Hi, I need you to design a remote-controlled tracked mower for steep banks. Our crews look after road embankments, dams and orchards, and they still walk the steep parts with brushcutters, which is where most of our injuries happen. The operator should stand on safe ground, up to 100 m away, and work it by radio. We run these machines from our own depots and pay for every repair, so a mechanic with ordinary tools has to be able to change whatever wears, with parts he can buy locally. We'll take about 300 a year. Aim for a build cost near $4,500 each.

It cuts 620 mm wide, at any height from 30 to 130 mm, set from the radio. Our banks go up to 45°. I want it to work along them and straight up and down, hold still when it stops, and do at least 3.5 km/h on the level. Keep it within 1.1 m wide and 1.1 m long for gates and trailers, 650 mm high for low branches, and 200 kg. Our trucks load with a small crane, so it needs somewhere to put the slings. If you make the travel drive electric, keep it to 24 V and 2 kW rated in total, which is what our test bench handles.

If the operator hits stop, the signal drops out or the machine rolls over, everything has to stop by itself, with the blades at rest within 5 seconds. The blades must also be able to stand still while it drives between jobs. Keep the blade tips under 96.5 m/s, the usual limit for rotary mowers. It lives outdoors, in rain, wet grass, dust and flying stones.

# The design

**What a 45° bank asks**

1. *Loads.* I plan for 183 kg, or 1,795 N. With a rolling resistance of 0.1, a straight 45° climb needs 1,795 × (0.707 + 0.071) = 1,397 N of track pull. The crane lifts about 900 N on each of two slings.

2. *Width.* A 620 cut needs a deck 650 wide. With 35 of air on each side and two 130 mm tracks, the machine is 980 wide.

**Where the power comes from**

3. *Petrol for the blades, electricity for the tracks.* The all-battery alternative needs 6 kWh for an hour at 6 kW. Sealed lead batteries hold 480 Wh in 12.4 kg, so that is 155 kg, over three quarters of the mass limit. I use a 9 kW vertical-shaft engine. A belt drives a 28 V, 55 A generator, with two 12 V, 20 Ah batteries as a buffer.

4. *The engine rides on the deck.* An engine fixed to the frame would need a blade belt that follows the full height travel. Here the blades sit under the crankshaft. The price is that the lift carries about 65 kg. It also counts against hydraulic travel drives, whose hoses would flex at every change of height.

**Tracks beside a wide deck**

5. *High sprockets.* At wheel height beside the deck there are 35 mm for an 85 mm wide gearbox. I put the sprocket axis at 353 mm, so the shaft crosses above the deck. The track wraps the sprocket by only 87°, between two and three of its ten teeth.

6. *Motor and worm gear.* Ten 60 mm pitches give a pitch radius of 95.5. Each side needs 1,397 × 0.0955 / 2 = 67 N m at 45°.
   - A 1,000 W motor gives 3.18 N m at 3,000 rpm. Through 30:1 at about 0.71 efficiency that is 68 N m.
   - 60:1 would halve the speed to 1.8 km/h.
   - The drivers limit the peak to 80 N m. On the 25 mm C45 shaft that is 26 MPa in torsion, before the keyway's effect. On the key it is 6,400 N over 32 × 3 mm, 67 MPa.
   - The flange bearing carries about 838 × 200 / 139 = 1.2 kN, before track tension. There the pull also bends the shaft: 838 × 61 / 1,534 mm³ = 33 MPa. Track tension and the keyways' notches must still be added.
   - The 4 N m spring brake holds 4 × 30 = 120 N m at the sprocket; standing on 45° asks 61.

7. *Running gear.* Each folded 4 mm beam carries three wheels on sealed 6203 bearings and M12 through bolts. At 1,800 wheels a year a mould pays, so they are PA6-GF30. A screw pushes the front wheel up to 15 forward for wear; backed off, it lets the wheel 22 back to free the track.

**Raising 65 kg evenly**

8. *Four levers, two actuators.* Tie rods link front and rear levers, so the deck stays parallel. At the top the load's arm is 183 mm and the rod's about 77: 640 × 183 / 77 / 2 = 760 N on average for each 1,500 N actuator. Cuts from 20 to 150 mm take 69 of the 70 mm stroke. The screws lock themselves.

**Blades that can stand still**

9. *Clutch and brake.* At 2,900 rpm the tips run at 0.31 × 304 = 94 m/s. An electromagnetic clutch hangs below the belt pulley, so the generator charges while the blades rest. It carries 50 N m; the engine gives 9,000 / 304 = 30. With an estimated inertia of 0.073 kg m², the 7 N m brake takes 0.073 × 304 / 7 = 3.2 s.

10. *Swinging blades.* They yield to stumps. Each pulls 0.28 kg × 0.25 m × 304² = 6.5 kN. About 5 kN of that comes from beyond the upper bend of the blade's 14 mm step and acts some 12 mm lower: 5,000 × 12 / 149 mm³ = 400 MPa, above the yield of S235 and S355, so blades are hardened 42CrMo4, which yields near 900 when quenched and tempered. Fatigue at the bends, from starts and stones, is still to be tested.

**Frame and electrics**

11. *Welded stock tube.* Pressed or cast members need tooling that 300 machines a year repay slowly. Two arches guard the engine, and two round bars of 30 × 5 mm tube between them take the slings. A flat eye at each corner of the frame takes a winch line.

12. *A closed rear bay* holds batteries and electronics. A fan draws filtered air through it. The aerial sits outside the steel, on the top plate.

**How it is made**

- Frame tubes: S235, sawn, with vents under the posts and legs; the arches are rolled.
- Brackets, line eyes, beams, deck, bay and levers: laser-cut, folded where needed. Cover, bay tray, belt guards and battery strap are DC01.
- Sprockets and blade carrier: laser-cut S355. Blades: laser-cut, folded, hardened, then ground.
- Pivot bosses, lever hubs and sprocket hubs: turned, with bores finished after welding, which would distort them.
- Shafts and pins: turned; pulleys: turned aluminium, grooves and bores in one chucking.
- Clevises: milled.
- Wheels: moulded, with draft and a slide from each side; bearing seats then bored.
- Flaps and battery mat: die-cut rubber.
- Bought: engine, clutch, generator, gearmotors, actuators, tracks, bearings, belt, batteries, drivers, radio transmitter and receiver, contactor, switches, seals and fasteners.

**Cables**

Seven leads leave the bay through separate glands; those to the deck have slack for its travel. The generator's 10 mm² return runs to the engine and on through the engine's earth lead, so coated joints carry no current. The fan's plug differs from the contactor's, because the fan stays live after a stop.

**Assembly and service**

1. Weld and coat the frame; fit wheels, levers, hangers and track drives.
2. Build engine, generator and belt onto the deck; raise it and bolt it to the hangers.
3. Fit clutch, cutter, guards and actuators.
4. Bolt on the bay; add batteries, electronics and top plate.
5. Lever on the tracks, tension them and fit the cover.

A blade comes off with one bolt and nut; a wheel, once the track is off, with one through bolt. For the belt, both guards and the cutter come off and the generator slides 20 forward.

**Check against the brief**

- 620 cut: met, the blade tips run on a 620 circle.
- 30 to 130 mm height: met, 20 to 150. The deck has no rollers, so the lowest settings suit level ground only. If 30 scalps your banks in trials, it needs rollers, which aren't drawn yet.
- Along 45°: **missed** without the winch described under holding still. I estimate that it stands to about 55°; grip on wet grass and the engine's lubrication at that angle are unproven. The engine's maker must state its tilt limit; under 45°, the oil pickup or the engine must change.
- Straight up 45°: **missed**. The torque only just suffices: at 187 kg, with longer beams and tracks, the climb takes 67 × 187 / 183 = 68 N m a side, all that the motors are rated for at an estimated efficiency, so it must be measured. Grip falls short too: the climb takes a friction coefficient of 1,397 / 1,269 = 1.1, so the winch must help to pull. I also estimate that it tips backward near 45° with the deck raised, so a tilt sensor stops the climb at 40°. The rear wheels must move back, on longer beams and tracks, by an amount to be worked out from the weighed centre of gravity. Going 100 mm back would cut the sprocket's wrap from 87° to about 76°, some two teeth, so the longer track must be tested for skipping.
- Straight down 45°: **missed** without that winch too.
- Holding still: **missed** on 45°. The brakes hold 120 N m against 61, but grip on wet grass decides. Standing on 45° takes a friction coefficient of tan 45° = 1.0, too much to trust to rubber lugs, so it needs a line to a winch anchored at the top of the bank, which keeps the line taut and brakes whenever the machine is stopped or the signal drops out. The line ends in two legs a metre long, hooked to the two corner eyes that face uphill. With no grip at all it holds 1,795 × 0.707 = 1,269 N; even on one eye, pulled sideways 18 mm from its weld, that is 1,269 × 18 / 1,200 mm³ = 19 MPa. The winch's pull, anchor, radio link and price must still be worked out. On board, a 20 kg winch would bring 187 kg to 207, over the limit. The model that follows has neither the winch nor the rear wheels' new place yet, and both hold up its release.
- 3.5 km/h: met with the engine charging, 4.0. On the batteries alone it is 3.6 at 24 V, and less as they empty. Steep climbs are slower, because each driver takes at most 30 A.
- 24 V, 2 kW travel drive: met, 2 × 1,000 W.
- Size: met, 980 wide, 971 long with the deck lowest, 590 high, against 1,100, 1,100 and 650.
- 200 kg: not shown. I plan for 183, and about 187 with beams and tracks 100 mm longer; the parts must be added up with fuel, oil and cables, and the first machine weighed.
- Slinging: to be tested. Nothing keeps the slings near the bar ends, and 900 N at mid-bar gives 162 N m / 2,127 mm³ = 76 MPa if the ends turn freely, a third of the 235 yield. Bars of 22 × 3 mm tube would save 2.4 kg but reach 162 N m / 753 mm³ = 215 MPa. A trial lift must still prove the welds and the balance.
- Tip speed: to be tested. It is 94 m/s at the governed 2,900 rpm, but 96.5 comes at 2,970, so the governor's setting decides.
- Blades at rest in 5 s: to be tested, 3.2 calculated.
- Blades still while driving: met, the clutch releases by radio and its brake holds them.
- Automatic stop: to be tested. The stop buttons on the cover and the transmitter, lost radio and roll-over all cut the supply that holds off the track brakes, holds in the blade clutch's relay and opens the fuel valve. With a plain receiver, the operator could stop it from a distance only by switching off the transmitter. So each machine comes with a transmitter that has a stop button, and the receiver's own relay then cuts that supply, whatever the control board does.
- 100 m radio range, weather and thrown stones: to be tested.
- Repairs: met in part. Blades, belt, wheels and tracks change with ordinary tools, and bearings and belt are standard sizes. **Missed** for local buying of blades, blade bushes, wheels, sprockets and tracks, which the depots must keep in stock. Does depot stock suit you, or should blades and tracks become catalogue parts, with carrier, wheels and sprockets redrawn to match?
- $4,500: not costed. Stock tube, laser-cut sheet, lead batteries and catalogue drives serve it. Before release, the bought units need quotes for 300 a year, and the made parts and assembly must be priced.

Two more trade-offs: the cut ends 180 mm inside each track's outer edge, so walls need hand trimming; and the 2 L tank gives about 50 minutes at 6 kW and 0.4 L/kWh.

design.py (build123d, millimetres) builds the pieces and their assembly, and ends with product, the parts list, where each made piece names the folder of its shop programs. Its other words: bodies: what moves as one, the first standing still; joins: how the copies of a body hold; joints: a tree, each at 0 in the pose drawn; stops: copies that meet at the end of a range; loops: pins that close a linkage; couples: gears, screws, belts and cables; cables: drawn only; order: each copy with the way it comes from, and how far; show: about six seconds of the product at work; yearly: how many are made in a year; spec: the ratings, loads, sizes and flows of such a product; drives: what moves each axis; tools: tool points with their payload. Part 1 of 4:

FILE: design.py
"""Radio-controlled tracked slope mower, 620 mm cut. x to the right, y forward, z up."""
from math import acos, asin, atan2, cos, degrees, dist, hypot, pi, radians, sin, tan

from build123d import *


LENGTH, WIDTH, HEIGHT = 970, 980, 590
SIDES = (-1, 1)  # left, right
CLEAR = {3: 3.4, 4: 4.5, 5: 5.5, 6: 6.6, 8: 9, 10: 11, 12: 13, 14: 15.5}  # clearance holes
PITCH = {3: 0.5, 4: 0.7, 5: 0.8, 6: 1, 8: 1.25, 10: 1.5, 12: 1.75, 14: 2}  # ISO metric coarse threads
LEAD_IN = 0.5

# ---- Chassis and guard
TUBE, TUBE_WALL, TUBE_R = 30, 2, 3  # square tube of the guard
RAIL_H, RAIL_WALL, RAIL_R = 50, 3, 4  # 30 x 50 tube of the chassis
RAIL_X, RAIL_TOP = 330, 378
RAIL_Z, RAIL_IN, RAIL_OUT = RAIL_TOP - RAIL_H / 2, RAIL_X - TUBE / 2, RAIL_X + TUBE / 2
TUBE_Z = RAIL_TOP - TUBE / 2
GUARD_X, REAR_Y, FRONT_Y = 375, -387, 463  # centres of the four posts
CAP_T, PLUG_T, VENT = 2, 8, 6
CAP_X = GUARD_X + TUBE / 2
ARCH_R, ARCH_SLOPE = 1500, 7
ARCH_HALF, ARCH_Y = (FRONT_Y - REAR_Y) / 2, (FRONT_Y + REAR_Y) / 2
ARCH_LEG = (ARCH_HALF - ARCH_R * sin(radians(ARCH_SLOPE))) / cos(radians(ARCH_SLOPE))
ARCH_RISE = ARCH_LEG * sin(radians(ARCH_SLOPE)) + ARCH_R * (1 - cos(radians(ARCH_SLOPE)))
ARCH_Z = HEIGHT - TUBE / 2 - ARCH_RISE
MITRE = (90 - ARCH_SLOPE) / 2
BAR_D, BAR_L, BAR_YS = 30, 2 * GUARD_X - TUBE, (-252, 318)
BAR_WALL, BAR_DRAIN, BAR_DRAIN_X = 5, 4, BAR_L / 4  # the drain lies where the bar bends least
CROSS_Y = -281  # cross member ahead of the bay
LEG_YS, FOOT_L = (-235, 255), 85
GUSSET_T, GUSSET_H, GUSSET_TOE, GUSSET_AHEAD = 6, 60, 8, 14  # under each foot, in line with a plate across the beam
BOSS_PROUD = 3  # welded bosses stand out of the rail
EYE_L, EYE_R, EYE_T, EYE_HOLE = 33, 12, 8, 14  # eyes at the four corners, for a winch line

# ---- Running gear
TRACK_W, TRACK_PITCH, TRACK_LINKS, TRACK_PHASE = 130, 60, 34, 22
TRACK_X = (WIDTH - TRACK_W) / 2
TRACK_T, LUG_H = 16, 12
LUG = [(61, -12), (61, 2), (53, 2), (41, 11), (37, 25), (29, 25), (28, 15), (20, 13), (20, 2), (34, 0), (47, -12)]  # across, along
SIPES, MOULD_LINE = (26, 33, 40, 47, 54), 13
CORD = 6  # steel cords, from the inner face
CORE_D, CORE_W, CORE_DEPTH, HORN_H, HORN_T = 20, 18, 9, 18, 10  # metal inserts and guide horns
TEETH, SPROCKET_T, SPROCKET_Y = 10, 12, -95
SPROCKET_R = TEETH * TRACK_PITCH / (2 * pi) - CORD
WHEEL_D, WHEEL_W, GROOVE_W, WHEEL_BORE = 120, 76, 44, 36
WHEEL_WALL, WHEEL_RIBS, WHEEL_RIB_T, WHEEL_DRAFT, FLANK_DRAFT = 3.5, 8, 2, 1, 3
AXLE_Z = LUG_H + TRACK_T + WHEEL_D / 2
REAR_WHEEL_Y, ROLLER_Y = -320, 35
BEARING_ID, BEARING_OD, BEARING_W, BEARING_PRESS = 17, 40, 12, 0.1  # 6203-2RS
SLEEVE_COLLAR, SLEEVE_BORE, SLEEVE_PLAY, WHEEL_SWELL = 23, 12.5, 0.01, 0.15  # end play a side for the wet nylon
BEAM_W, BEAM_T, BEAM_TOP, BEAM_LOW, BEAM_NOSE = 100, 4, 160, 60, 38
BEAM_IN = BEAM_W - 2 * BEAM_T  # folded half a degree open, the cheeks are drawn in by the axle bolts; drawn square
TAKE_UP, SLACKEN = 15, 22  # the idler's travel: forward for wear, back until the horns lift over the sprocket
YOKE_T, YOKE_R, YOKE_H, YOKE_REACH, BULKHEAD_T, BULKHEAD_BACK = 6, 10, 40, 76, 12, 112  # track tensioner
WINDOW_L, WINDOW_H, WINDOW_LOW, WINDOW_R = 64, 60, 70, 6  # in the cheeks: a spanner swings 45 degrees on the tension screw and its nut

# ---- Track drive
WORM_RATIO, WORM_DROP, GEARBOX_W, GEARBOX_HUB = 30, 50, 85, 92  # size 50 worm gearbox
GEARBOX_PCD, GEARBOX_SPIGOT, GEARBOX_INPUT = 85, 70, 80
MOTOR_W, MOTOR_STACK, MOTOR_END, BRAKE_D, BRAKE_L = 80, 100, 26, 76, 36  # frame 80, 1000 W
MOTOR_L = MOTOR_STACK + 2 * MOTOR_END
MOTOR_SOCKETS = ((-16, 16), (0, 22), (16, 16))  # phases, Hall sensors, brake
MOTOR_PLATE_X, MOTOR_PLATE_T = 268, 6
GEARBOX_X = MOTOR_PLATE_X - GEARBOX_W / 2
UNIT_SPAN, UNIT_FLANGE, UNIT_MIDDLE, UNIT_BACK, UNIT_RING = 99, 14, 16, 1.7, 34.1  # UCFL205 flange bearing
UNIT_X = RAIL_OUT + BOSS_PROUD
DRIVE_BOSS_D, DRIVE_BOSS_PILOT, DRIVE_BOSS_TAP = 25, 16, 24
DRIVE_BOSS_L = UNIT_X - MOTOR_PLATE_X - MOTOR_PLATE_T
SHAFT_D, SHAFT_COLLAR, SHAFT_PLAY, SHAFT_HOLE, SHAFT_TAP = 25, 30, 0.01, 34, 25
KEY_W, KEY_H, KEY_L, KEY_SUNK = 8, 7, 40, 4  # DIN 6885 A
HUB_D, HUB_SEAT, HUB_NOSE = 45, 40, 32
HUB_X0, HUB_X1 = UNIT_X + UNIT_BACK + UNIT_RING, TRACK_X + SPROCKET_T / 2 + 4
SHAFT_X0, SHAFT_X1 = GEARBOX_X - GEARBOX_HUB / 2 + 1, HUB_X1 - 1
SHAFT_FLOAT = 1  # the flange bearing locates the shaft, which slides on its key in the gearbox
COLLAR_X0, COLLAR_X1 = GEARBOX_X + GEARBOX_HUB / 2 + SHAFT_FLOAT, UNIT_X + UNIT_BACK
KEY_XS = (GEARBOX_X, (HUB_X0 + HUB_X1) / 2)
END_WASHER_D, END_WASHER_T, END_WASHER_HOLE = 38, 10, 11.5

# ---- Deck lift
CUT, CUT_LOW, CUT_HIGH = 115, 20, 150  # cutting heights
PIVOT_Z, FRONT_PIVOT_Y, REAR_PIVOT_Y = 340, 390, 0
PIVOT_YS, PIVOT_SPAN = (REAR_PIVOT_Y, FRONT_PIVOT_Y), FRONT_PIVOT_Y - REAR_PIVOT_Y
PIVOT_D, PIVOT_L, PIVOT_BOSS_D, BUSH_OD, BUSH_L = 12, 30, 20, 14, 10  # ISO 7379 screws in wrapped bushes
PIVOT_X, PIVOT_SEAT, PIVOT_SEAT_D = RAIL_IN - BOSS_PROUD, 10, PIVOT_D + 0.02  # the shoulder sits so deep in its boss
LEVER_X, LEVER_T, LEVER_W, LEVER_EYE, LEVER_HUB_D, END_PLAY = 285, 10, 26, 42, 24, 0.25
LEVER_HUB_L = PIVOT_L - 2 * END_PLAY
UPPER_ARM, TIE_ARM, UPPER_LEAN = 82, 52, 10
LOWER_ARM, LOWER_DROOP, LOWER_BOW = 185, 20, 26
DECK_PIN_D, DECK_PIN_L, DECK_PIN_HOLE, DECK_PIN_FLANGE, DECK_PIN_FLANGE_T = 14, 12, 8.2, 22, 2.5  # a sleeve that an M8 bolt clamps to the hanger
DECK_BUSH_OD, ROD_PIN_HOLE = 16, 10.2
HANGER_X, HANGER_T, HANGER_R, HANGER_FOOT, HANGER_WEB, HANGER_EAR = LEVER_X + LEVER_T + 1, 6, 7.5, 40, 36, 16
HANGER_BOLT_X, HANGER_BOLTS = 271, (-95, 0, 95)
TIE_D, TIE_THREAD, TIE_IN = 8, 26, 12
ROD_END_B, ROD_END_H, ROD_END_TAP, WASHER8_T = 12, 36, 16, 1.6  # M8 female rod end on an ISO 7089 washer
TIE_X, TIE_L = LEVER_X + LEVER_T + WASHER8_T + ROD_END_B / 2, PIVOT_SPAN - 2 * (ROD_END_H - TIE_IN)
ACTUATOR_Y, ACTUATOR_Z, ACTUATOR_TUBE, ACTUATOR_MOTOR, ACTUATOR_OFF, ACTUATOR_NOSE = 108, 427, 40, 38, 42, 158
ROD_D, ROD_L, ROD_PIN, ROD_WASHER_T, LUG_W = 18, 215, 12, 1.6, 14
ROD_PIN_BODY, ROD_PIN_L = 18, RAIL_X + ROD_D / 2 + END_PLAY - LEVER_X - LEVER_T
ROD_PIN_STUD, ROD_PIN_THREAD, ROD_PIN_TAP = 22, 14, 13
CLEVIS_IN, CLEVIS_OUT, CLEVIS_H, CLEVIS_BACK, CLEVIS_FRONT, CLEVIS_SLOT = 20, 28, 22, 25, 9, 10
CLEVIS_SCREW, CLEVIS_PIN_D, CLEVIS_PIN_PLAY, CLEVIS_PIN_HEAD, CLEVIS_LOCK, CLEVIS_CORNER = 17.5, 8, 0.04, 14, 13.5, 3.5
POST_W, POST_T, POST_TAP = 25, 20, 18
POST_H = ACTUATOR_Z - CLEVIS_H / 2 - RAIL_TOP

# ---- Deck and rotor
DECK_Y, DECK_T, BLADE_CIRCLE = 65, 4, 620
SKIRT_R, SKIRT_T, SKIRT_ANGLE, SKIRT_BELOW = 320, 3, 30, 3.5  # skirts and lips close all round, and end so far under the cutting edges
DECK_R, DECK_BEND_Y, LIP_HOLE = 325, 318, 66
FLAP_W, FLAP_H, FLAP_T, STRIP_H, STRIP_T, FLAP_BOLTS = 370, 62, 5, 22, 3, (-150, 0, 150)  # the flaps hang outside the lips, too short to fold into the blades
ENGINE_PCD, ENGINE_PILOT = 254, 70
ENGINE_BOLTS = [(ENGINE_PCD / 2 * cos(radians(a)), ENGINE_PCD / 2 * sin(radians(a))) for a in (30, 150, 210, 330)]
CRANK_D, CRANK_L, CRANK_KEY, CRANK_BOLT, CRANK_TPI = 25.4, 80, 6.35, 11.1, 20  # 1 inch shaft, 1/4 key, 7/16-20 UNF
SHOULDER_Z, PULLEY_L, PULLEY_W = -12, 24, 20
BELT_W, BELT_H, BELT_PITCH, BELT_GROOVE, GROOVE_ANGLE = 13, 8, 3.3, 12, 34  # A section; the grooves of ISO 4183 for pulleys up to 118
ENGINE_PULLEY, GENERATOR_PULLEY, GENERATOR_BACK = 112, 80, 218.6  # belt of 740 pitch length
BELT_SLACKEN, BELT_TAKE_UP = 20, 25  # the generator's travel: forward to fit the belt, back to tension it
GENERATOR_D, GENERATOR_H, GENERATOR_SHAFT, GENERATOR_KEY, GENERATOR_FOOT, GENERATOR_FOOT_T, GENERATOR_SPAN = 130, 140, 17, 5, 136, 14, 112
GENERATOR_BOLTS = [(a * GENERATOR_SPAN / 2, b * GENERATOR_SPAN / 2) for a in SIDES for b in SIDES]  # their nuts are worked from above
NECK_SLOT = 8.5  # for the square neck of a DIN 603 M8
REGULATOR_AT, REGULATOR_T, REGULATOR_STUD, REGULATOR_SCREWS = (GENERATOR_D / 2, 0, 85), 30, (42, 0, 28), [(0, s * 22, 28) for s in SIDES]  # on the generator's side
SUMP_EARTH = (82, -87, 56)  # a bolt of the engine's sump flange takes the generator's minus lead
PULLEY_WASHER_D, PULLEY_WASHER_T = 28, 4
CLUTCH_D, CLUTCH_L, CLUTCH_FLANGE, CLUTCH_PILOT, CLUTCH_PILOT_L, CLUTCH_SLEEVE = 126, 35, 108, 62, 10, 35  # blade clutch and brake, from the pulley to the carrier
CLUTCH_FIELD, CLUTCH_FACE, CLUTCH_ARMATURE, CLUTCH_GAP, CARRIER_BOLT = 17, 22, 5, 0.3, 45
CLUTCH_EAR_T, CLUTCH_EAR_R, CLUTCH_SLOT, CLUTCH_SOCKET = 3, 16, 13, (-22, -78, -6)  # the ear's slot lies loose on the torque pin
TORQUE_PIN_Y, TORQUE_PIN_D, TORQUE_PIN_L, TORQUE_PIN_SPIGOT, CLUTCH_GLAND_Y = -88, 12, 40, 8, -118  # pin and lead stand inside the belt's loop
GUARD_T, GUARD_HALF, GUARD_DEEP, GUARD_FLANGE, GUARD_HOLE = 1.5, 72, 44, 24, CLUTCH_D + 3
GUARD_REAR, GUARD_SPLIT, GUARD_FRONT, GUARD_GAP = -314, -66, 150, 1  # parted behind clutch and carrier: both parts come off with the cutter on
BELT_GUARD_BOLTS, PULLEY_GUARD_BOLTS = [[(s * 86, y) for y in ys for s in SIDES] for ys in ((-295, -100), (95, 135))]
GUARD_BOLTS = BELT_GUARD_BOLTS + PULLEY_GUARD_BOLTS
CARRIER_T, CARRIER_R, CARRIER_EYE = 8, 190, 28
BLADE_T, BLADE_W, BLADE_EDGE, BLADE_WING, BLADE_WING_H, BLADE_LIFT, BLADE_BEVEL = 4, 56, 58, 64, 24, 25, 30
BLADE_DROP, BLADE_KNEE, BLADE_STEP = 14, 27, 30  # stepped down: the edge runs under the bolts' heads, and the wing swings through under the carrier
BLADE_L = round((BLADE_CIRCLE**2 / 4 - BLADE_W**2 / 4) ** 0.5 - CARRIER_R, 1)
BLADE_BUSH_D, BLADE_BUSH_L, BLADE_BUSH_FLANGE, THRUST_T, BLADE_PLAY, BLADE_BOLT_HOLE = 22, 4.5, 36, 3, 0.3, 12.2
BUSH_SPIGOT, BUSH_SPIGOT_L = 16, 7  # it carries the blade's 6.5 kN of centrifugal pull into the carrier
BELT_Z, HUB_Z = SHOULDER_Z - PULLEY_L / 2, SHOULDER_Z - PULLEY_L
CARRIER_Z = HUB_Z - CLUTCH_L - CARRIER_T
PILOT_Z = HUB_Z - CLUTCH_L - CLUTCH_PILOT_L
ROOT_Z = CARRIER_Z - THRUST_T - BLADE_BUSH_L
BLADE_Z = ROOT_Z - BLADE_DROP
DECK_Z, DECK_DEEP = CUT - BLADE_Z, SKIRT_BELOW - BLADE_Z

# ---- Engine, from its mounting face
SHROUD_HALF, SHROUD_REAR, SHROUD_FRONT, SHROUD_LOW, SHROUD_TOP = 127, -124, 186, 185, 297
SHROUD_BOSS_AT, SHROUD_BOSS_H = (4, SHROUD_REAR - 5), 17
FAN_BOSS, FAN_RING, FAN_OPEN, FAN_Z = 238, 222, 200, 312
TANK_X, TANK_W, TANK_YS, TANK_TOP, TANK_CAPS = -170, 78, (92, 250), 265, (126, 208)
CANISTER_AT, CANISTER_D, CANISTER_LOW, CANISTER_TOP = (-236, 218), 46, 30, 255
OIL_AT, OIL_TOP, FILTER_AT, STARTER_AT, SOLENOID_AT = (174, -25), 237, (214, -61), (-135, -62), (-136, -121)

# ---- Top plate, bay and cover
TOP_Z, TOP_T, TOP_REAR, TOP_FRONT, TOP_R, WING_X, WING_FRONT = 436, 3, -287, -112, 28, 225, 10
TOP_POST_D, TOP_POST_YS, TOP_POST_TAP, TOP_POST_ACCESS = 16, (-272, -22), 20, 15
TOP_POST_H = TOP_Z - TOP_T - RAIL_TOP
AERIAL_AT, CLIP_AT, CLIP_REACH = (-154, -134), (-336, -6), 18
COVER_T, COVER_R, COVER_TOP, COVER_CREASE, COVER_REAR, COVER_KNEE = 1.5, 2, 446, -374, -485, 380
COVER_SLOPE = atan2(COVER_TOP - COVER_KNEE, COVER_CREASE - COVER_REAR)
BAY_FRONT, BAY_LOW, BAY_T, BAY_LIP, PANEL_T = CROSS_Y - TUBE / 2, 240, 2, 48, 2
SHIM_T = 1  # shims, chosen at assembly, take up what welding and folding leave
BAY_OUT = RAIL_IN - SHIM_T
BAY_HALF, FLOOR_Z, WALL_Y = BAY_OUT - PANEL_T, BAY_LOW + BAY_T, BAY_FRONT - BAY_T
MOTOR_GAP, MOTOR_SHIFT = 2, 4  # air round each motor, and room to draw its gearbox off the plate
BAY_BOLT_X, BAY_BOSS_D = 140, 16
GLAND_XS, GLAND_Z, GLAND_D = (-165, -135, -105, -75, 105, 135, 165), 338.5, 12  # one cable each; their nuts turn clear of the batteries
SEAL_W, SEAL_T, SEAL_GAP = 10, 9, 6.5  # foam tape; the knobs draw the cover down on the weld nuts, which set its gap
SEAL_SQUEEZE = SEAL_T - SEAL_GAP
LIP_TOP = COVER_TOP - COVER_T - SEAL_GAP
FAN_W, FAN_T, FAN_SPAN, FAN_HOLE, FAN_FLANGE, FILTER_W, FILTER_T = 80, 25, 71.5, 76, 4, 84, 10
INLET_AT, OUTLET_AT = (-392, 284), (-266, -346)  # air goes in through the right panel, over the drivers and out through the floor
FAN_SCREWS = [(a * FAN_SPAN / 2, b * FAN_SPAN / 2) for a in SIDES for b in SIDES]
HINGE_XS, HINGE_L, HINGE_LEAF, HINGE_T, HINGE_K, HINGE_HOLE, HINGE_SPAN = (-286, 0, 286), 44, 18, 5, 10, 11, 28
HINGE_Y, HINGE_Z = COVER_REAR + COVER_T + HINGE_K / 2, FLOOR_Z + HINGE_K / 2
HINGE_SCREW_XS = [x + s * HINGE_SPAN / 2 for x in HINGE_XS for s in SIDES]
HINGE_GAP, HINGE_SEAL_D, HINGE_SEAL_FOOT, COVER_OPEN = 1, 12, 14, 90  # the edges of cover and floor stay apart
HINGE_END, SEAL_LOW = BAY_HALF - HINGE_XS[2] - HINGE_L / 2, HINGE_Z + HINGE_SEAL_D / 2
STAY_PIN_AT, STAY_EYE_Y, STAY_X, STAY_W, STAY_T, STAY_PLAY = (-445, 335), -466, 300, 16, 3, 0.3  # two slotted stays hold the open cover
STAY_EYE_AT, STAY_BUSH_D, STAY_BUSH_BORE, STAY_COLLAR, STAY_LUG_T, STAY_LUG_FOOT = (STAY_EYE_Y, STAY_PIN_AT[1]), 8, 5.2, 12, 2, 40
STAY_BUSH_L = BAY_HALF - STAY_X + STAY_PLAY
STAY_LUG_X = STAY_X + STAY_T + STAY_PLAY - STAY_BUSH_L - STAY_LUG_T
KNOB_X, KNOB_Y, KNOB_STUD = 219, -320, 16
ROW, ISOLATOR_X, DISPLAY_X, BUTTON_XS = 44, 112, 170, (226, 266)  # controls, down the slope from its crease
ISOLATOR_D, DISPLAY_W, DISPLAY_H, BUTTON_D = 34, 58, 34, 16  # their bodies in the panel
CONTACTOR_BOLTS, EARTH_AT = ((-362, 391), (-412, 391)), (-452, 292)
FUSE_AT = (-232, -432)  # on the floor
BATTERY_L, BATTERY_W, BATTERY_H, BATTERY_X, MAT_T = 181, 167, 77, 90.6, 5  # 12 V 20 Ah, lying flat
BATTERY_Z = FLOOR_Z + MAT_T
TAB_W, TAB_T, TAB_H, TAB_X, TAB_Y, TAB_Z = 12, 3, 16, BATTERY_L / 2 - 11, 8 - BATTERY_W / 2, BATTERY_H - 22  # its terminals
STRAP_Y, STRAP_W, STRAP_T, STRAP_BOLT_X, TONGUE_X, TONGUE_H = -420, 40, 2, 203, 60, 36
PAD_W, PAD_FITTED, PAD_X, PAD_DOWN = 25, 4, 160, 21  # foam tape over, beside and behind each battery takes up its tolerance
STRAP_H, STRAP_HALF, TONGUE_Y = MAT_T + BATTERY_H + PAD_FITTED, BATTERY_X + BATTERY_L / 2 + PAD_FITTED, WALL_Y - BATTERY_W - PAD_FITTED
PLATE_Y, PLATE_Z, PLATE_H, PLATE_T, PLATE_FLANGE = -307, 391, 86, 5, 38
PLATE_HALF = BAY_HALF - SHIM_T
PLATE_BOLTS = ((-328, 421), (-334, 397))
DRIVER_X, CONTROL_FUSE_X, RECEIVER_X, BOARD_X, UNIT_Z = 228, -135, 135, 0, 387
DRIVER_SPAN, DRIVER_H, DRIVER_TERMINALS, RECEIVER_SPAN = 114, 28, 7, 44
BOARD_L, BOARD_W, BOARD_T, BOARD_STANDOFF = 200, 76, 1.6, 8
BOARD_HOLES = [(a * (BOARD_L / 2 - 5), b * (BOARD_W / 2 - 5)) for a in (-1, 0, 1) for b in SIDES]
BOARD_PLUGS = {
    "left lift": (-71, -29), "right lift": (-44, -29), "supply": (-16, -29), "engine": (20, -29), "left brake": (52, -29), "right brake": (64, -29),
    "fan": (-72, 30), "left driver": (-54, 30), "contactor": (-34, 30), "panel": (-16, 30), "right driver": (25, 30), "receiver": (52, 30)}
UNIT_SCREW_XS = [x + s * span / 2 for x, span in ((-DRIVER_X, DRIVER_SPAN), (DRIVER_X, DRIVER_SPAN), (RECEIVER_X, RECEIVER_SPAN)) for s in SIDES]

UP, DOWN = (Align.CENTER, Align.CENTER, Align.MIN), (Align.CENTER, Align.CENTER, Align.MAX)
X, Y, Z = Vector(1, 0, 0), Vector(0, 1, 0), Vector(0, 0, 1)


# ======================================================================== geometry that is worked out
def polar(r, angle):
    return r * cos(radians(angle)), r * sin(radians(angle))


def loop_normals(wheels):
    """Directions, in degrees, of the outward normals of a belt's runs round (u, v, radius) wheels, anticlockwise."""
    return [degrees(atan2(b[1] - a[1], b[0] - a[0]) - acos((a[2] - b[2]) / dist(a[:2], b[:2]))) for a, b in zip(wheels, wheels[1:] + wheels[:1])]


def loop_parts(wheels, out):
    """Each wheel with the normal at which the belt leaves it, the run's length, and the wrap on the next wheel."""
    normals, parts = loop_normals(wheels), []
    for k, a in enumerate(wheels):
        b, n = wheels[(k + 1) % len(wheels)], normals[k]
        run = (dist(a[:2], b[:2]) ** 2 - (a[2] - b[2]) ** 2) ** 0.5
        wrap = (normals[(k + 1) % len(wheels)] - n) % 360
        parts.append((a, b, n, run, wrap, radians(wrap) * (b[2] + out)))
    return parts


def track_wheels(idler_y):
    return [(REAR_WHEEL_Y, AXLE_Z, WHEEL_D / 2), (idler_y, AXLE_Z, WHEEL_D / 2), (SPROCKET_Y, RAIL_Z, SPROCKET_R)]


def idler_place():
    """Where the idler stands when the track is taut."""
    y = FRONT_PIVOT_Y
    for _ in range(20):
        y += (TRACK_LINKS * TRACK_PITCH - sum(p[3] + p[5] for p in loop_parts(track_wheels(y), CORD))) / 2
    return y


def track_station(s):
    """Point of the track's inner face and the direction of its outward normal, s along the cords."""
    s %= TRACK_LINKS * TRACK_PITCH
    for a, b, n, run, wrap, arc in loop_parts(TRACK_WHEELS, CORD):
        if s <= run:
            return Vector(a[:2]) + Vector(polar(a[2], n)) + Vector(polar(s, n + 90)), n
        if s <= run + arc + 1e-6:
            n += wrap * (s - run) / arc
            return Vector(b[:2]) + Vector(polar(b[2], n)), n
        s -= run + arc


IDLER_Y = idler_place()
TRACK_WHEELS, WHEEL_YS = track_wheels(IDLER_Y), (REAR_WHEEL_Y, ROLLER_Y, IDLER_Y)
STATIONS = [track_station(TRACK_PHASE + k * TRACK_PITCH) for k in range(TRACK_LINKS)]
SPROCKET_TURN = max(STATIONS, key=lambda station: station[0].Y)[1]  # a gullet holds the topmost insert
ROD_ARM, TIE_EYE, DECK_ARM = polar(UPPER_ARM, 90 - UPPER_LEAN), polar(TIE_ARM, 90 - UPPER_LEAN), polar(LOWER_ARM, 180 + LOWER_DROOP)
ROD_Y, ROD_Z, TIE_Z, DECK_PIN_Z = FRONT_PIVOT_Y + ROD_ARM[0], PIVOT_Z + ROD_ARM[1], PIVOT_Z + TIE_EYE[1], PIVOT_Z + DECK_ARM[1]
TIE_YS, DECK_PIN_YS = [y + TIE_EYE[0] for y in PIVOT_YS], [y + DECK_ARM[0] for y in PIVOT_YS]
HANGER_Y = sum(DECK_PIN_YS) / 2
STAY_OPEN = (Vector(STAY_EYE_AT) - Vector(HINGE_Y, HINGE_Z)).rotate(Axis.Z, COVER_OPEN) + Vector(HINGE_Y, HINGE_Z)
STAY_REACH = (STAY_OPEN - Vector(STAY_PIN_AT)).length
ACTUATOR_WAY = Vector(0, ROD_Y - ACTUATOR_Y, ROD_Z - ACTUATOR_Z).normalized()
GEARBOX_BOLTS = [polar(GEARBOX_PCD / 2, 45 + 90 * k) for k in range(4)]
DECK_HALF = DECK_BEND_Y + 2 * DECK_T
LIP_HALF = DECK_R / cos(radians(SKIRT_ANGLE)) - DECK_BEND_Y * tan(radians(SKIRT_ANGLE))


def lever_turn(cut):
    """Degrees about +x that the levers turn to reach a cutting height."""
    return degrees(asin((PIVOT_Z - DECK_PIN_Z + CUT - cut) / LOWER_ARM)) - LOWER_DROOP


def rod_travel(cut):
    y, z = polar(UPPER_ARM, 90 - UPPER_LEAN + lever_turn(cut))
    return hypot(FRONT_PIVOT_Y + y - ACTUATOR_Y, PIVOT_Z + z - ACTUATOR_Z) - hypot(ROD_Y - ACTUATOR_Y, ROD_Z - ACTUATOR_Z)


def seat(point, way, x_dir=None):
    """The place of a piece whose origin lies at point with its z along way."""
    way = Vector(way)
    return Plane(point, x_dir=x_dir or (Y if abs(way.X) > 0.5 else X), z_dir=way).location


def on_lip(k, x, proud=0):
    """A flap bolt's place on the deck's rear (k = -1) or front lip, in the deck's own coordinates."""
    return seat((x, k * (DECK_HALF + proud), -LIP_HOLE), Y * k, X * -k)


def on_slope(x):
    """A control's place on the cover's sloping face."""
    return seat((x, COVER_CREASE - ROW * cos(COVER_SLOPE), COVER_TOP - ROW * sin(COVER_SLOPE)), (0, -sin(COVER_SLOPE), cos(COVER_SLOPE)))


# ======================================================================== sketches and stock shapes
def tube_section(w, h, wall, r):
    with BuildSketch() as section:
        RectangleRounded(w, h, r)
        RectangleRounded(w - 2 * wall, h - 2 * wall, r - wall, mode=Mode.SUBTRACT)
    return section.sketch


def rounded(corners):
    """A polygon through (u, v) or (u, v, corner radius)."""
    with BuildSketch() as sketch:
        points = [c[:2] for c in corners]
        clockwise = sum(a[0] * b[1] - a[1] * b[0] for a, b in zip(points, points[1:] + points[:1])) < 0
        Polygon(*(points[::-1] if clockwise else points), align=None)
        for u, v, r in (c for c in corners if len(c) == 3):
            fillet(sketch.vertices().sort_by_distance((u, v, 0))[0], r)
    return sketch.sketch


def folded(points, t, r):
    """Section of a sheet t thick that lies to the left of the line through points, with bends of inside radius r."""
    ways = [(Vector(b) - Vector(a)).normalized() for a, b in zip(points, points[1:])]
    near, far = [], []
    for k, point in enumerate(points):
        a, b = ways[max(k - 1, 0)], ways[min(k, len(ways) - 1)]
        other = Vector(point) + Z.cross(a + b) * (t / (1 + a.dot(b)))
        radii = [(), ()] if a is b else [(r + t,), (r,)] if a.cross(b).Z > 0 else [(r,), (r + t,)]
        near.append((*point, *radii[0]))
        far.append((other.X, other.Y, *radii[1]))
    return rounded(near + far[::-1])


def belt_face(wheels, out=0):
    """All that a belt round these wheels encloses, grown by out."""
    with BuildSketch() as sketch:
        with BuildLine():
            for a, b, n, _, wrap, _ in loop_parts(wheels, out):
                at = lambda wheel, angle: Vector(wheel[:2]) + Vector(polar(wheel[2] + out, angle))
                Line(at(a, n), at(b, n))
                ThreePointArc(at(b, n), at(b, n + wrap / 2), at(b, n + wrap))
        make_face()
    return sketch.sketch


def turned(profile):
    """A round piece about z from its (radius, z) outline."""
    with BuildPart() as piece:
        revolve(Plane.XZ * rounded(profile), Axis.Z)
    return piece.part


def ring(bore, outside, length):
    with BuildPart() as piece:
        Cylinder(outside / 2, length, align=UP)
        Cylinder(bore / 2, length, align=UP, mode=Mode.SUBTRACT)
    return piece.part


def drill_depth(d, depth):
    return depth + 4 * PITCH[d]


def blind_thread(d, depth):
    """What drill and tap take out of a face at z = 0."""
    core, low = (d - PITCH[d]) / 2, drill_depth(d, depth)
    return turned([(0, 0), (d / 2, 0), (d / 2, -depth), (core, -depth), (core, -low), (0, -low - core * tan(radians(31)))])


def keyway_top(bore, width):
    """From the axis to the top of a hub's keyway."""
    return bore / 2 + {KEY_W: 3.3, GENERATOR_KEY: 2.3, CRANK_KEY: 2.9}[width]


def keyed_bore(bore, width):
    with BuildSketch() as sketch:
        Circle(bore / 2)
        Rectangle(keyway_top(bore, width), width, align=(Align.MIN, Align.CENTER))
    return sketch.sketch


def cut_tube(w, h, wall, r, length):
    with BuildPart() as tube:
        extrude(tube_section(w, h, wall, r), length)
    return tube.part


# ======================================================================== chassis and guard
def rail_holes():
    """(y, height over the rail's middle, diameter) of the holes across a side rail."""
    return [(SPROCKET_Y, 0, SHAFT_HOLE), *[(SPROCKET_Y + s * UNIT_SPAN / 2, 0, DRIVE_BOSS_D) for s in SIDES], *[(y, PIVOT_Z - RAIL_Z, PIVOT_BOSS_D) for y in PIVOT_YS]]


def make_side_rail():
    with BuildPart() as rail:
        extrude(Plane.XZ.offset(-REAR_Y - TUBE / 2) * tube_section(TUBE, RAIL_H, RAIL_WALL, RAIL_R), FRONT_Y - REAR_Y - TUBE, dir=Y)
        with BuildSketch(Plane.YZ):
            for y, z, d in rail_holes():
                with Locations((y, z)):
                    Circle(d / 2)
        extrude(amount=TUBE, both=True, mode=Mode.SUBTRACT)
        with Locations(*[(0, y) for y in TOP_POST_YS]):
            Hole(CLEAR[8] / 2)
            Cylinder(TOP_POST_ACCESS / 2, RAIL_H, align=DOWN, mode=Mode.SUBTRACT)  # the screw's head bears inside the top wall
    return rail.part


def make_front_member():
    with BuildPart() as member:
        extrude(Plane.YZ * tube_section(TUBE, RAIL_H, RAIL_WALL, RAIL_R), CAP_X, both=True)
        with Locations(*[(s * GUARD_X, 0) for s in SIDES]):
            Hole(VENT / 2)  # vents the posts and drains the tube
    return member.part


def make_cross_member():
    with BuildPart() as member:
        extrude(Plane.YZ * tube_section(TUBE, TUBE, RAIL_WALL, RAIL_R), RAIL_IN, both=True)
        with Locations(*[seat((s * BAY_BOLT_X, 0, 0), Y) for s in SIDES]):
            Hole(BAY_BOSS_D / 2)
    return member.part


def make_outrigger():
    with BuildPart() as tube:
        extrude(Plane.YZ * tube_section(TUBE, TUBE, TUBE_WALL, TUBE_R), CAP_X - RAIL_IN - PLUG_T)
        with Locations((GUARD_X - RAIL_IN - PLUG_T, 0)):
            Hole(VENT / 2)
    return tube.part


def end_plate(h, r, t, tapped=0):
    with BuildPart() as plate:
        with BuildSketch():
            RectangleRounded(TUBE, h, r)
        extrude(amount=t)
        if tapped:
            Hole(tapped / 2)
    return plate.part


def make_member_cap():
    return end_plate(RAIL_H, RAIL_R, CAP_T)


def make_outrigger_cap():
    return end_plate(TUBE, TUBE_R, CAP_T)


def make_outrigger_plug():
    return end_plate(TUBE, TUBE_R, PLUG_T, tapped=8)


def make_guard_post():
    with BuildPart() as post:
        extrude(tube_section(TUBE, TUBE, TUBE_WALL, TUBE_R), ARCH_Z - RAIL_TOP + TUBE)
        split(bisect_by=Plane((0, 0, ARCH_Z - RAIL_TOP), z_dir=(sin(radians(MITRE)), 0, cos(radians(MITRE)))), keep=Keep.BOTTOM)
    return post.part


def make_guard_arch():
    """Lying flat: x along the chord, y the rise."""
    way = Vector(polar(1, ARCH_SLOPE))
    start = Vector(-ARCH_HALF, 0) - way * TUBE
    with BuildPart() as arch:
        with BuildLine() as path:
            FilletPolyline(start, (0, ARCH_HALF * tan(radians(ARCH_SLOPE))), (-start.X, start.Y), radius=ARCH_R)
        sweep(Plane(start, x_dir=Z, z_dir=way) * tube_section(TUBE, TUBE, TUBE_WALL, TUBE_R), path.wire())
        for s in SIDES:
            split(bisect_by=Plane((s * ARCH_HALF, 0, 0), z_dir=(-s * sin(radians(MITRE)), cos(radians(MITRE)), 0)))
    return arch.part


def make_cross_bar():
    with BuildPart() as bar:
        with BuildSketch(Plane.YZ):
            Circle(BAR_D / 2)
            Circle(BAR_D / 2 - BAR_WALL, mode=Mode.SUBTRACT)
        extrude(amount=BAR_L / 2, both=True)
        with Locations((BAR_DRAIN_X, 0)):
            Cylinder(BAR_DRAIN / 2, BAR_D, align=DOWN, mode=Mode.SUBTRACT)
    return bar.part


def make_line_eye():
    """It lies flat, in the plane of the line's pull; x = 0 is welded to a tube's cap."""
    with BuildPart() as eye:
        extrude(rounded([(0, -TUBE / 2), (EYE_L, -TUBE / 2, EYE_R), (EYE_L, TUBE / 2, EYE_R), (0, TUBE / 2)]), EYE_T / 2, both=True)
        with Locations((EYE_L - TUBE / 2, 0)):
            Hole(EYE_HOLE / 2)
    return eye.part


def make_leg():
    return cut_tube(TUBE, RAIL_H, RAIL_WALL, RAIL_R, RAIL_TOP - RAIL_H - BEAM_TOP - TUBE)


def make_foot():
    with BuildPart() as foot:
        extrude(Plane.YZ * tube_section(RAIL_H, TUBE, RAIL_WALL, RAIL_R), FOOT_L)
        with Locations((TUBE / 2, 0)):
            Hole(VENT / 2)  # vents the leg
    return foot.part


def make_gusset():
    """In the corner between a foot's underside, y = 0, and the beam's cheek, x = 0."""
    reach, clip = TRACK_X - BEAM_W / 2 - RAIL_IN - RAIL_WALL, 2 * BEAM_T
    with BuildPart() as gusset:
        extrude(rounded([(-reach, 0), (-reach, -GUSSET_TOE), (-GUSSET_TOE, -GUSSET_H), (0, -GUSSET_H), (0, -clip), (-clip, 0)]), GUSSET_T / 2, both=True)
    return gusset.part


def tapped_boss(d, length, tap):
    """It is welded into a hole of diameter d through both walls of a tube."""
    r, c = d / 2 - 0.1, LEAD_IN
    return turned([(tap / 2, 0), (r - c, 0), (r, c), (r, length - c), (r - c, length), (tap / 2, length)])


def make_pivot_boss():
    r, c = PIVOT_SEAT_D / 2, LEAD_IN
    with BuildPart() as boss:
        add(tapped_boss(PIVOT_BOSS_D, TUBE + 2 * BOSS_PROUD, 10))
        add(turned([(0, 0), (r + c, 0), (r, c), (r, PIVOT_SEAT), (0, PIVOT_SEAT)]), mode=Mode.SUBTRACT)
    return boss.part


def make_bay_boss():
    return tapped_boss(BAY_BOSS_D, TUBE + BOSS_PROUD, 8)


def make_drive_boss():
    r, pilot, c = DRIVE_BOSS_D / 2 - 0.1, DRIVE_BOSS_PILOT / 2 - 0.1, LEAD_IN
    with BuildPart() as boss:
        add(turned([(0, 1 - MOTOR_PLATE_T), (pilot - c, 1 - MOTOR_PLATE_T), (pilot, 1 - MOTOR_PLATE_T + c), (pilot, 0), (r, 0), (r, DRIVE_BOSS_L - c), (r - c, DRIVE_BOSS_L), (0, DRIVE_BOSS_L)]))
        with Locations((0, 0, DRIVE_BOSS_L)):
            add(blind_thread(14, DRIVE_BOSS_TAP), mode=Mode.SUBTRACT)
    return boss.part


def make_motor_plate():
    with BuildPart() as plate:
        with BuildSketch():
            for s in SIDES:
                add(belt_face([(0, 0, GEARBOX_PCD / 2 + 13), (s * UNIT_SPAN / 2, 0, 20)]))
            Circle(GEARBOX_SPIGOT / 2 + 0.2, mode=Mode.SUBTRACT)
            with Locations(*GEARBOX_BOLTS):
                Circle(CLEAR[8] / 2, mode=Mode.SUBTRACT)
            with GridLocations(UNIT_SPAN, 0, 2, 1):
                Circle(DRIVE_BOSS_PILOT / 2, mode=Mode.SUBTRACT)
        extrude(amount=MOTOR_PLATE_T)
    return plate.part


def make_actuator_post():
    with BuildPart() as post:
        Box(POST_W, POST_T, POST_H, align=UP)
        with Locations((0, 0, POST_H)):
            add(blind_thread(8, POST_TAP), mode=Mode.SUBTRACT)
    return post.part


# ======================================================================== running gear
def make_track_beam():
    rear, front, knee = REAR_WHEEL_Y - BEAM_NOSE, IDLER_Y + BEAM_NOSE, BEAM_TOP - 4 * BEAM_T
    web = REAR_WHEEL_Y + 12, IDLER_Y - 60  # the web stops short of the track's horns
    with BuildPart() as beam:
        section = folded([(BEAM_W / 2, BEAM_LOW), (BEAM_W / 2, BEAM_TOP), (-BEAM_W / 2, BEAM_TOP), (-BEAM_W / 2, BEAM_LOW)], BEAM_T, BEAM_T)
        extrude(Plane.XZ * section, front + 10, both=True)
        side = rounded([(rear, BEAM_LOW, 20), (front, BEAM_LOW, 20), (front, AXLE_Z + 24, 20), (web[1], knee), (web[1], BEAM_TOP + 1), (web[0], BEAM_TOP + 1), (web[0], knee), (rear, AXLE_Z + 12, 20)])
        extrude(Plane.YZ * side, BEAM_W, both=True, mode=Mode.INTERSECT)
        with BuildSketch(Plane.YZ):
            with Locations((REAR_WHEEL_Y, AXLE_Z), (ROLLER_Y, AXLE_Z)):
                Circle(CLEAR[12] / 2)
            with Locations((IDLER_Y + (TAKE_UP - SLACKEN) / 2, AXLE_Z)):
                SlotCenterToCenter(TAKE_UP + SLACKEN, CLEAR[12])
            with Locations((IDLER_Y - BULKHEAD_BACK - WINDOW_L / 2, WINDOW_LOW + WINDOW_H / 2)):
                RectangleRounded(WINDOW_L, WINDOW_H, WINDOW_R)
        extrude(amount=BEAM_W, both=True, mode=Mode.SUBTRACT)
    return beam.part


def beam_inside():
    """A plate across the beam, about the axles' height."""
    half, top, low = BEAM_IN / 2, BEAM_TOP - BEAM_T - AXLE_Z, BEAM_LOW + 6 - AXLE_Z
    return rounded([(-half, low), (half, low), (half, top - 8), (half - 8, top), (8 - half, top), (-half, top - 8)])


def make_bulkhead():
    with BuildPart() as plate:
        extrude(beam_inside(), BULKHEAD_T)
        Hole(6)  # tapped M12
    return plate.part


def make_diaphragm():
    with BuildPart() as plate:
        extrude(beam_inside(), GUSSET_T)
    return plate.part

def make_tension_yoke():
    half, nose = BEAM_IN / 2, YOKE_H / 2
    with BuildPart() as yoke:
        extrude(folded([(-half, nose), (-half, -YOKE_REACH), (half, -YOKE_REACH), (half, nose)], YOKE_T, YOKE_R), YOKE_H / 2, both=True)
        fillet(yoke.edges().filter_by(Axis.X).group_by(Axis.Y)[-1], 12)
        with Locations(seat((0, 0, 0), X)):
            Hole(CLEAR[12] / 2)
    return yoke.part


def make_wheel():
    """A moulded spool: the track's horns run between its two rims."""
    r, half, seat_r, floor, wall = WHEEL_D / 2, WHEEL_W / 2, (BEARING_OD - BEARING_PRESS) / 2, WHEEL_W / 2 - BEARING_W, WHEEL_WALL
    lean, waist = tan(radians(WHEEL_DRAFT)), WHEEL_BORE / 2 + wall - 0.5
    flank = lambda at: GROOVE_W / 2 - (r - at) * tan(radians(FLANK_DRAFT))
    boss, rim = seat_r + wall, r - wall
    side = [(WHEEL_BORE / 2 - floor * lean, 0), (WHEEL_BORE / 2, floor), (seat_r, floor), (seat_r, half - LEAD_IN), (seat_r + LEAD_IN, half), (boss - BEARING_W * lean, half), (boss, flank(boss) + wall, 1),
            (rim, flank(rim) + wall, 1.5), (rim + BEARING_W * lean, half), (r, half, 1.5), (r, flank(r), 1.5), (waist, flank(waist), 1)]
    with BuildPart() as wheel:
        add(turned(side + [(u, -v, *corner) for u, v, *corner in side[:0:-1]]))
        with BuildSketch(Plane.XY.offset(half - 2)):
            with PolarLocations((boss + rim) / 2, WHEEL_RIBS):
                Rectangle(rim - boss + wall, WHEEL_RIB_T)
        ribs = extrude(amount=GROOVE_W / 2 + 3 - half, taper=-WHEEL_DRAFT)
        mirror(ribs, Plane.XY)
    return wheel.part


def sleeve(collar):
    """Half an axle: it runs from the wheel's middle through a bearing, and its collar is the spacer."""
    r, bore, half, c = (BEARING_ID - SLEEVE_PLAY) / 2, SLEEVE_BORE / 2, WHEEL_W / 2, LEAD_IN
    return turned([(bore, 0), (r - c, 0), (r, c), (r, half + WHEEL_SWELL), (SLEEVE_COLLAR / 2, half + WHEEL_SWELL), (SLEEVE_COLLAR / 2, half + collar), (bore, half + collar)])


def make_axle_sleeve():
    return sleeve((BEAM_IN - WHEEL_W) / 2)


def make_idler_sleeve():
    return sleeve((BEAM_IN - WHEEL_W) / 2 - YOKE_T)


def make_sprocket():
    gullet, tip = CORE_D / 2, SPROCKET_R + CORE_DEPTH - 1
    with BuildPart() as sprocket:
        with BuildSketch():
            Circle(tip)
            with PolarLocations(SPROCKET_R, TEETH):
                add(belt_face([(0, 0, gullet), (24, 0, gullet + 13)]), mode=Mode.SUBTRACT)
            with PolarLocations(49, TEETH // 2, 180 / TEETH):
                Circle(16, mode=Mode.SUBTRACT)
            Circle(HUB_SEAT / 2 + 0.1, mode=Mode.SUBTRACT)
        extrude(amount=SPROCKET_T)
    return sprocket.part


def make_sprocket_hub():
    length, shoulder, c = HUB_X1 - HUB_X0, TRACK_X - SPROCKET_T / 2 - HUB_X0, LEAD_IN
    nose = (HUB_D - HUB_NOSE) / 2
    with BuildPart() as hub:
        add(turned([(SHAFT_D / 2 + c, 0), (HUB_NOSE / 2, 0), (HUB_D / 2, nose), (HUB_D / 2, shoulder), (HUB_SEAT / 2, shoulder), (HUB_SEAT / 2, length - c), (HUB_SEAT / 2 - c, length), (SHAFT_D / 2, length), (SHAFT_D / 2, c)]))
        extrude(keyed_bore(SHAFT_D, KEY_W), length, mode=Mode.SUBTRACT)
    return hub.part


def make_drive_shaft():
    """z is the distance from the machine's middle."""
    r, collar, c = (SHAFT_D - SHAFT_PLAY) / 2, SHAFT_COLLAR / 2, 1
    with BuildPart() as shaft:
        add(turned([(0, SHAFT_X0), (r - c, SHAFT_X0), (r, SHAFT_X0 + c), (r, COLLAR_X0), (collar, COLLAR_X0), (collar, COLLAR_X1), (r, COLLAR_X1), (r, SHAFT_X1 - c), (r - c, SHAFT_X1), (0, SHAFT_X1)]))
        with Locations((0, 0, SHAFT_X1)):
            add(blind_thread(10, SHAFT_TAP), mode=Mode.SUBTRACT)
        with BuildSketch(Plane.YZ.offset(SHAFT_D / 2 - KEY_SUNK)):
            with Locations(*[(0, z) for z in KEY_XS]):
                SlotOverall(KEY_L, KEY_W, rotation=90)
        extrude(amount=KEY_H, mode=Mode.SUBTRACT)
    return shaft.part


def make_end_washer():
    return ring(END_WASHER_HOLE, END_WASHER_D, END_WASHER_T)


def make_pulley_washer():
    return ring(CLEAR[6], PULLEY_WASHER_D, PULLEY_WASHER_T)


def make_track():
    """In its side view: x forward, y up, z across."""
    stations = [Plane(point, x_dir=Z, z_dir=polar(1, normal)).location for point, normal in STATIONS]  # x across, y along, z out
    with BuildPart() as link:
        extrude(Plane.XY.offset(TRACK_T + LUG_H) * rounded(LUG), -LUG_H - 6, taper=-8)
        with Locations(*[(x, 0, TRACK_T + LUG_H) for x in SIPES]):
            Box(1.6, TRACK_PITCH, 3, mode=Mode.SUBTRACT)
        mirror(about=Plane.YZ)
        with Locations((0, 8, TRACK_T)):
            Box(46, 6, 6)  # ridge over the insert
    with BuildPart() as insert:
        with Locations(seat((0, 0, 0), X)):
            Cylinder(CORE_D / 2, CORE_W + HORN_T)
        for x in (CORE_W / 2, -CORE_W / 2 - HORN_T):
            extrude(Plane.YZ.offset(x) * rounded([(-17, 3), (17, 3), (6, -HORN_H), (-6, -HORN_H)]), HORN_T)
    with BuildPart() as track:
        extrude(belt_face(TRACK_WHEELS, TRACK_T), TRACK_W / 2, both=True)
        for s in SIDES:  # the mould's seams, beside the centre band
            extrude(Plane.XY.offset(s * MOULD_LINE) * belt_face(TRACK_WHEELS, TRACK_T + 1), 0.75, both=True)
        extrude(belt_face(TRACK_WHEELS), TRACK_W, both=True, mode=Mode.SUBTRACT)
        extrude(belt_face(TRACK_WHEELS, CORE_DEPTH), CORE_W / 2, both=True, mode=Mode.SUBTRACT)  # for the sprocket's teeth
        add([station * part for station in stations for part in (link.part, insert.part)])
    return track.part


# ======================================================================== deck lift
def lever(top, holes):
    """A bell crank about the origin: x forward, y up."""
    with BuildPart() as crank:
        with BuildSketch() as outline:
            with BuildLine(mode=Mode.PRIVATE) as bow:
                SagittaArc((0, 0), DECK_ARM, LOWER_BOW)
            SlotArc(bow.edge(), LEVER_W)
            add(belt_face([(0, 0, LEVER_EYE / 2), (*top, LEVER_W / 2 - 1)]))
            for root in ((-LEVER_EYE / 2, -5, 0), (0, -LEVER_EYE / 2, 0)):
                fillet(outline.vertices().sort_by_distance(root)[0], LEVER_T)
            Circle(LEVER_HUB_D / 2 + 0.1, mode=Mode.SUBTRACT)
            for at, d in [(DECK_ARM, DECK_BUSH_OD), (TIE_EYE, 8), *holes]:  # reamed for the bush; tapped M8
                with Locations(at):
                    Circle(d / 2, mode=Mode.SUBTRACT)
        extrude(amount=LEVER_T)
    return crank.part


def make_front_lever():
    return lever(ROD_ARM, [(ROD_ARM, ROD_PIN_HOLE)])


def make_rear_lever():
    return lever(TIE_EYE, [])


def make_lever_hub():
    r, bore, c = LEVER_HUB_D / 2, BUSH_OD / 2, LEAD_IN
    return turned([(bore, 0), (r - c, 0), (r, c), (r, LEVER_HUB_L - c), (r - c, LEVER_HUB_L), (bore, LEVER_HUB_L)])


def make_deck_pin():
    """z = 0 bears on the hanger."""
    r, bore, flange, end, c = DECK_PIN_D / 2 - 0.015, DECK_PIN_HOLE / 2, DECK_PIN_FLANGE / 2, DECK_PIN_L + DECK_PIN_FLANGE_T, 0.3
    return turned([(bore, 0), (r - c, 0), (r, c), (r, DECK_PIN_L), (flange, DECK_PIN_L), (flange, end), (bore, end)])


def make_rod_pin():
    """z = 0 bears on the lever; the stud is M10, and the rod's eye turns on the journal."""
    r, journal, shoulder, c = ROD_PIN_BODY / 2, ROD_PIN / 2 - 0.05, ROD_PIN_L - ROD_D - 2 * END_PLAY, LEAD_IN
    with BuildPart() as pin:
        add(turned([(0, -ROD_PIN_STUD), (4, -ROD_PIN_STUD), (5, 1 - ROD_PIN_STUD), (5, 0), (r, 0), (r, shoulder), (journal, shoulder), (journal, ROD_PIN_L - c), (journal - c, ROD_PIN_L), (0, ROD_PIN_L)]))
        with Locations((0, 0, ROD_PIN_L)):
            add(blind_thread(6, ROD_PIN_TAP), mode=Mode.SUBTRACT)
    return pin.part


def make_tie_rod():
    r, c = TIE_D / 2, 0.8
    return turned([(0, 0), (r - c, 0), (r, c), (r, TIE_L - c), (r - c, TIE_L), (0, TIE_L)])  # M8 at both ends


def make_clevis():
    """The pin runs along x through the origin; +x is outboard."""
    slot = LUG_W / 2 + END_PLAY
    with BuildPart() as clevis:
        outline = [(-CLEVIS_IN, -CLEVIS_BACK, 3), (CLEVIS_OUT, -CLEVIS_BACK, 3), (CLEVIS_OUT, CLEVIS_FRONT, 3), (slot, CLEVIS_FRONT), (slot, -CLEVIS_SLOT, CLEVIS_CORNER), (-slot, -CLEVIS_SLOT, CLEVIS_CORNER), (-slot, CLEVIS_FRONT), (-CLEVIS_IN, CLEVIS_FRONT, 3)]
        extrude(rounded(outline), CLEVIS_H / 2, both=True)
        with Locations((0, -CLEVIS_SCREW)):
            Hole(CLEAR[8] / 2)
        with Locations(seat((0, 0, 0), X)):
            Hole(CLEVIS_PIN_D / 2)
        with Locations(seat((-CLEVIS_LOCK, 0, 0), -Y)):
            Cylinder(3, CLEVIS_BACK, align=UP, mode=Mode.SUBTRACT)  # M6 for the screw that locks the pin
    return clevis.part


def make_clevis_pin():
    r, head, length, c = CLEVIS_PIN_D / 2 - CLEVIS_PIN_PLAY, CLEVIS_PIN_HEAD / 2, CLEVIS_IN + CLEVIS_OUT, LEAD_IN
    return turned([(0, -length), (r - c, -length), (r, c - length), (r, 0), (head, 0), (head, 7 - 1), (head - 1, 7), (0, 7)])


def make_hanger():
    """The web's inner face is x = 0, the underside z = 0."""
    pin, end = DECK_PIN_Z - DECK_Z, PIVOT_SPAN / 2 + HANGER_EAR
    with BuildPart() as hanger:
        extrude(Plane.XZ * folded([(-HANGER_FOOT, 0), (HANGER_T, 0), (HANGER_T, pin + 2 * HANGER_EAR)], HANGER_T, HANGER_R), end + 1, both=True)
        half = [(end, -1), (end, pin + HANGER_EAR, HANGER_EAR - 1), (PIVOT_SPAN / 2 - 10, pin + HANGER_EAR, 20), (PIVOT_SPAN / 2 - 55, HANGER_WEB, 20)]
        extrude(Plane.YZ * rounded(half + [(-c[0], *c[1:]) for c in half[::-1]]), 2 * HANGER_FOOT, both=True, mode=Mode.INTERSECT)
        with Locations(*[seat((0, s * PIVOT_SPAN / 2, pin), X) for s in SIDES]):
            Hole(DECK_PIN_HOLE / 2)
        with Locations(*[(HANGER_BOLT_X - HANGER_X, y) for y in HANGER_BOLTS]):
            Hole(CLEAR[8] / 2)
    return hanger.part


# ======================================================================== deck and rotor: z = 0 is the deck's top, the crankshaft is the z axis
def make_deck_top():
    tip, travel = DECK_R / cos(radians(SKIRT_ANGLE)), BELT_SLACKEN + BELT_TAKE_UP
    with BuildPart() as deck:
        extrude(rounded([(-LIP_HALF, -DECK_BEND_Y), (LIP_HALF, -DECK_BEND_Y), (tip, 0, DECK_R), (LIP_HALF, DECK_BEND_Y), (-LIP_HALF, DECK_BEND_Y), (-tip, 0, DECK_R)]), -DECK_T)
        extrude(Plane.YZ * folded([(DECK_HALF, -DECK_DEEP), (DECK_HALF, 0), (-DECK_HALF, 0), (-DECK_HALF, -DECK_DEEP)], DECK_T, DECK_T), LIP_HALF, both=True)
        with BuildSketch():
            Circle(ENGINE_PILOT / 2 + 0.2)
            with Locations(*ENGINE_BOLTS):
                Circle(CLEAR[10] / 2)
            with Locations((0, BELT_SLACKEN - travel / 2 - GENERATOR_BACK)):
                SlotCenterToCenter(travel, 26, rotation=90)
                with Locations(*GENERATOR_BOLTS):
                    SlotCenterToCenter(travel + NECK_SLOT, NECK_SLOT, rotation=90)
            with Locations(*[(s * HANGER_BOLT_X, HANGER_Y + y - DECK_Y) for s in SIDES for y in HANGER_BOLTS]):
                Circle(CLEAR[8] / 2)
            with Locations(*GUARD_BOLTS):
                Circle(CLEAR[6] / 2)
            with Locations((0, TORQUE_PIN_Y)):
                Circle(TORQUE_PIN_SPIGOT / 2 + 0.1)
            with Locations((CLUTCH_SOCKET[0], CLUTCH_GLAND_Y)):
                Circle(GLAND_D / 2 + 0.1)
        extrude(amount=-DECK_T, mode=Mode.SUBTRACT)
        with Locations(*[on_lip(k, x) for k in SIDES for x in FLAP_BOLTS]):
            Hole(CLEAR[6] / 2, 2 * DECK_T)
    return deck.part


def make_skirt():
    """It runs from lip to lip."""
    tip, lip = (SKIRT_R + SKIRT_T) / cos(radians(SKIRT_ANGLE)), DECK_HALF - DECK_T
    end = tip - lip * tan(radians(SKIRT_ANGLE))
    with BuildPart() as skirt:
        extrude(folded([(end, -lip), (tip, 0), (end, lip)], SKIRT_T, SKIRT_R), DECK_T - DECK_DEEP)
        chamfer(skirt.edges().group_by(Axis.Z)[-1].sort_by(SortBy.LENGTH)[:2], DECK_T + 1)  # clears the lips' bends; the weld fills it
    return skirt.part


def flap_sheet(height, thickness):
    with BuildPart() as sheet:
        with BuildSketch():
            with Locations((0, (STRIP_H - height) / 2)):
                RectangleRounded(FLAP_W, height, 4)
            with Locations(*[(x, 0) for x in FLAP_BOLTS]):
                Circle(CLEAR[6] / 2, mode=Mode.SUBTRACT)
        extrude(amount=thickness)
    return sheet.part


def make_flap():
    return flap_sheet(FLAP_H, FLAP_T)


def make_flap_strip():
    return flap_sheet(STRIP_H, STRIP_T)


def guard_part(open_end, wall, bolts):
    """A hat section with a wall at one end; z = 0 lies against the deck."""
    out, bend, way = GUARD_HALF + GUARD_FLANGE, 2 * GUARD_T, 1 if wall > open_end else -1
    hat = [(-out, -GUARD_T), (-GUARD_HALF, -GUARD_T), (-GUARD_HALF, -GUARD_DEEP), (GUARD_HALF, -GUARD_DEEP), (GUARD_HALF, -GUARD_T), (out, -GUARD_T)]
    with BuildPart() as guard:
        extrude(Plane.XZ.offset(-open_end) * folded(hat, GUARD_T, GUARD_T), abs(wall - open_end) - bend, dir=Y * way)
        extrude(Plane.YZ * folded([(open_end, -GUARD_DEEP), (wall, -GUARD_DEEP), (wall, -1)][::way], GUARD_T, GUARD_T), GUARD_HALF - bend - 1, both=True)
        with Locations(*bolts):
            Hole(CLEAR[6] / 2)
    return guard.part


def make_belt_guard():
    return guard_part(GUARD_SPLIT, GUARD_REAR, BELT_GUARD_BOLTS)


def make_pulley_guard():
    with BuildPart() as guard:
        add(guard_part(GUARD_SPLIT + GUARD_GAP, GUARD_FRONT, PULLEY_GUARD_BOLTS))
        with BuildSketch():
            with Locations((0, GUARD_SPLIT)):
                SlotCenterToCenter(-2 * GUARD_SPLIT, GUARD_HOLE, rotation=90)  # it slides off the clutch
        extrude(amount=-GUARD_DEEP, mode=Mode.SUBTRACT)
    return guard.part


def pulley_groove(pitch_d):
    """Radius of the rim and of the groove's floor, and the groove's half width at each."""
    rim = pitch_d / 2 + BELT_PITCH
    return rim, rim - BELT_GROOVE, BELT_W / 2, BELT_W / 2 - BELT_GROOVE * tan(radians(GROOVE_ANGLE / 2))


def pulley(pitch_d, bore, key):
    rim, floor, wide, narrow = pulley_groove(pitch_d)
    hub, c = bore / 2 + 10, LEAD_IN
    side = [(bore / 2, PULLEY_L / 2 - c), (bore / 2 + c, PULLEY_L / 2), (hub, PULLEY_L / 2), (hub, PULLEY_W / 2), (rim, PULLEY_W / 2), (rim, wide), (floor, narrow)]
    with BuildPart() as wheel:
        add(turned(side + [(u, -v) for u, v in side[::-1]]))
        extrude(keyed_bore(bore, key), PULLEY_L, both=True, mode=Mode.SUBTRACT)
    return wheel.part


def make_engine_pulley():
    return pulley(ENGINE_PULLEY, CRANK_D, CRANK_KEY)


def make_generator_pulley():
    return pulley(GENERATOR_PULLEY, GENERATOR_SHAFT, GENERATOR_KEY)
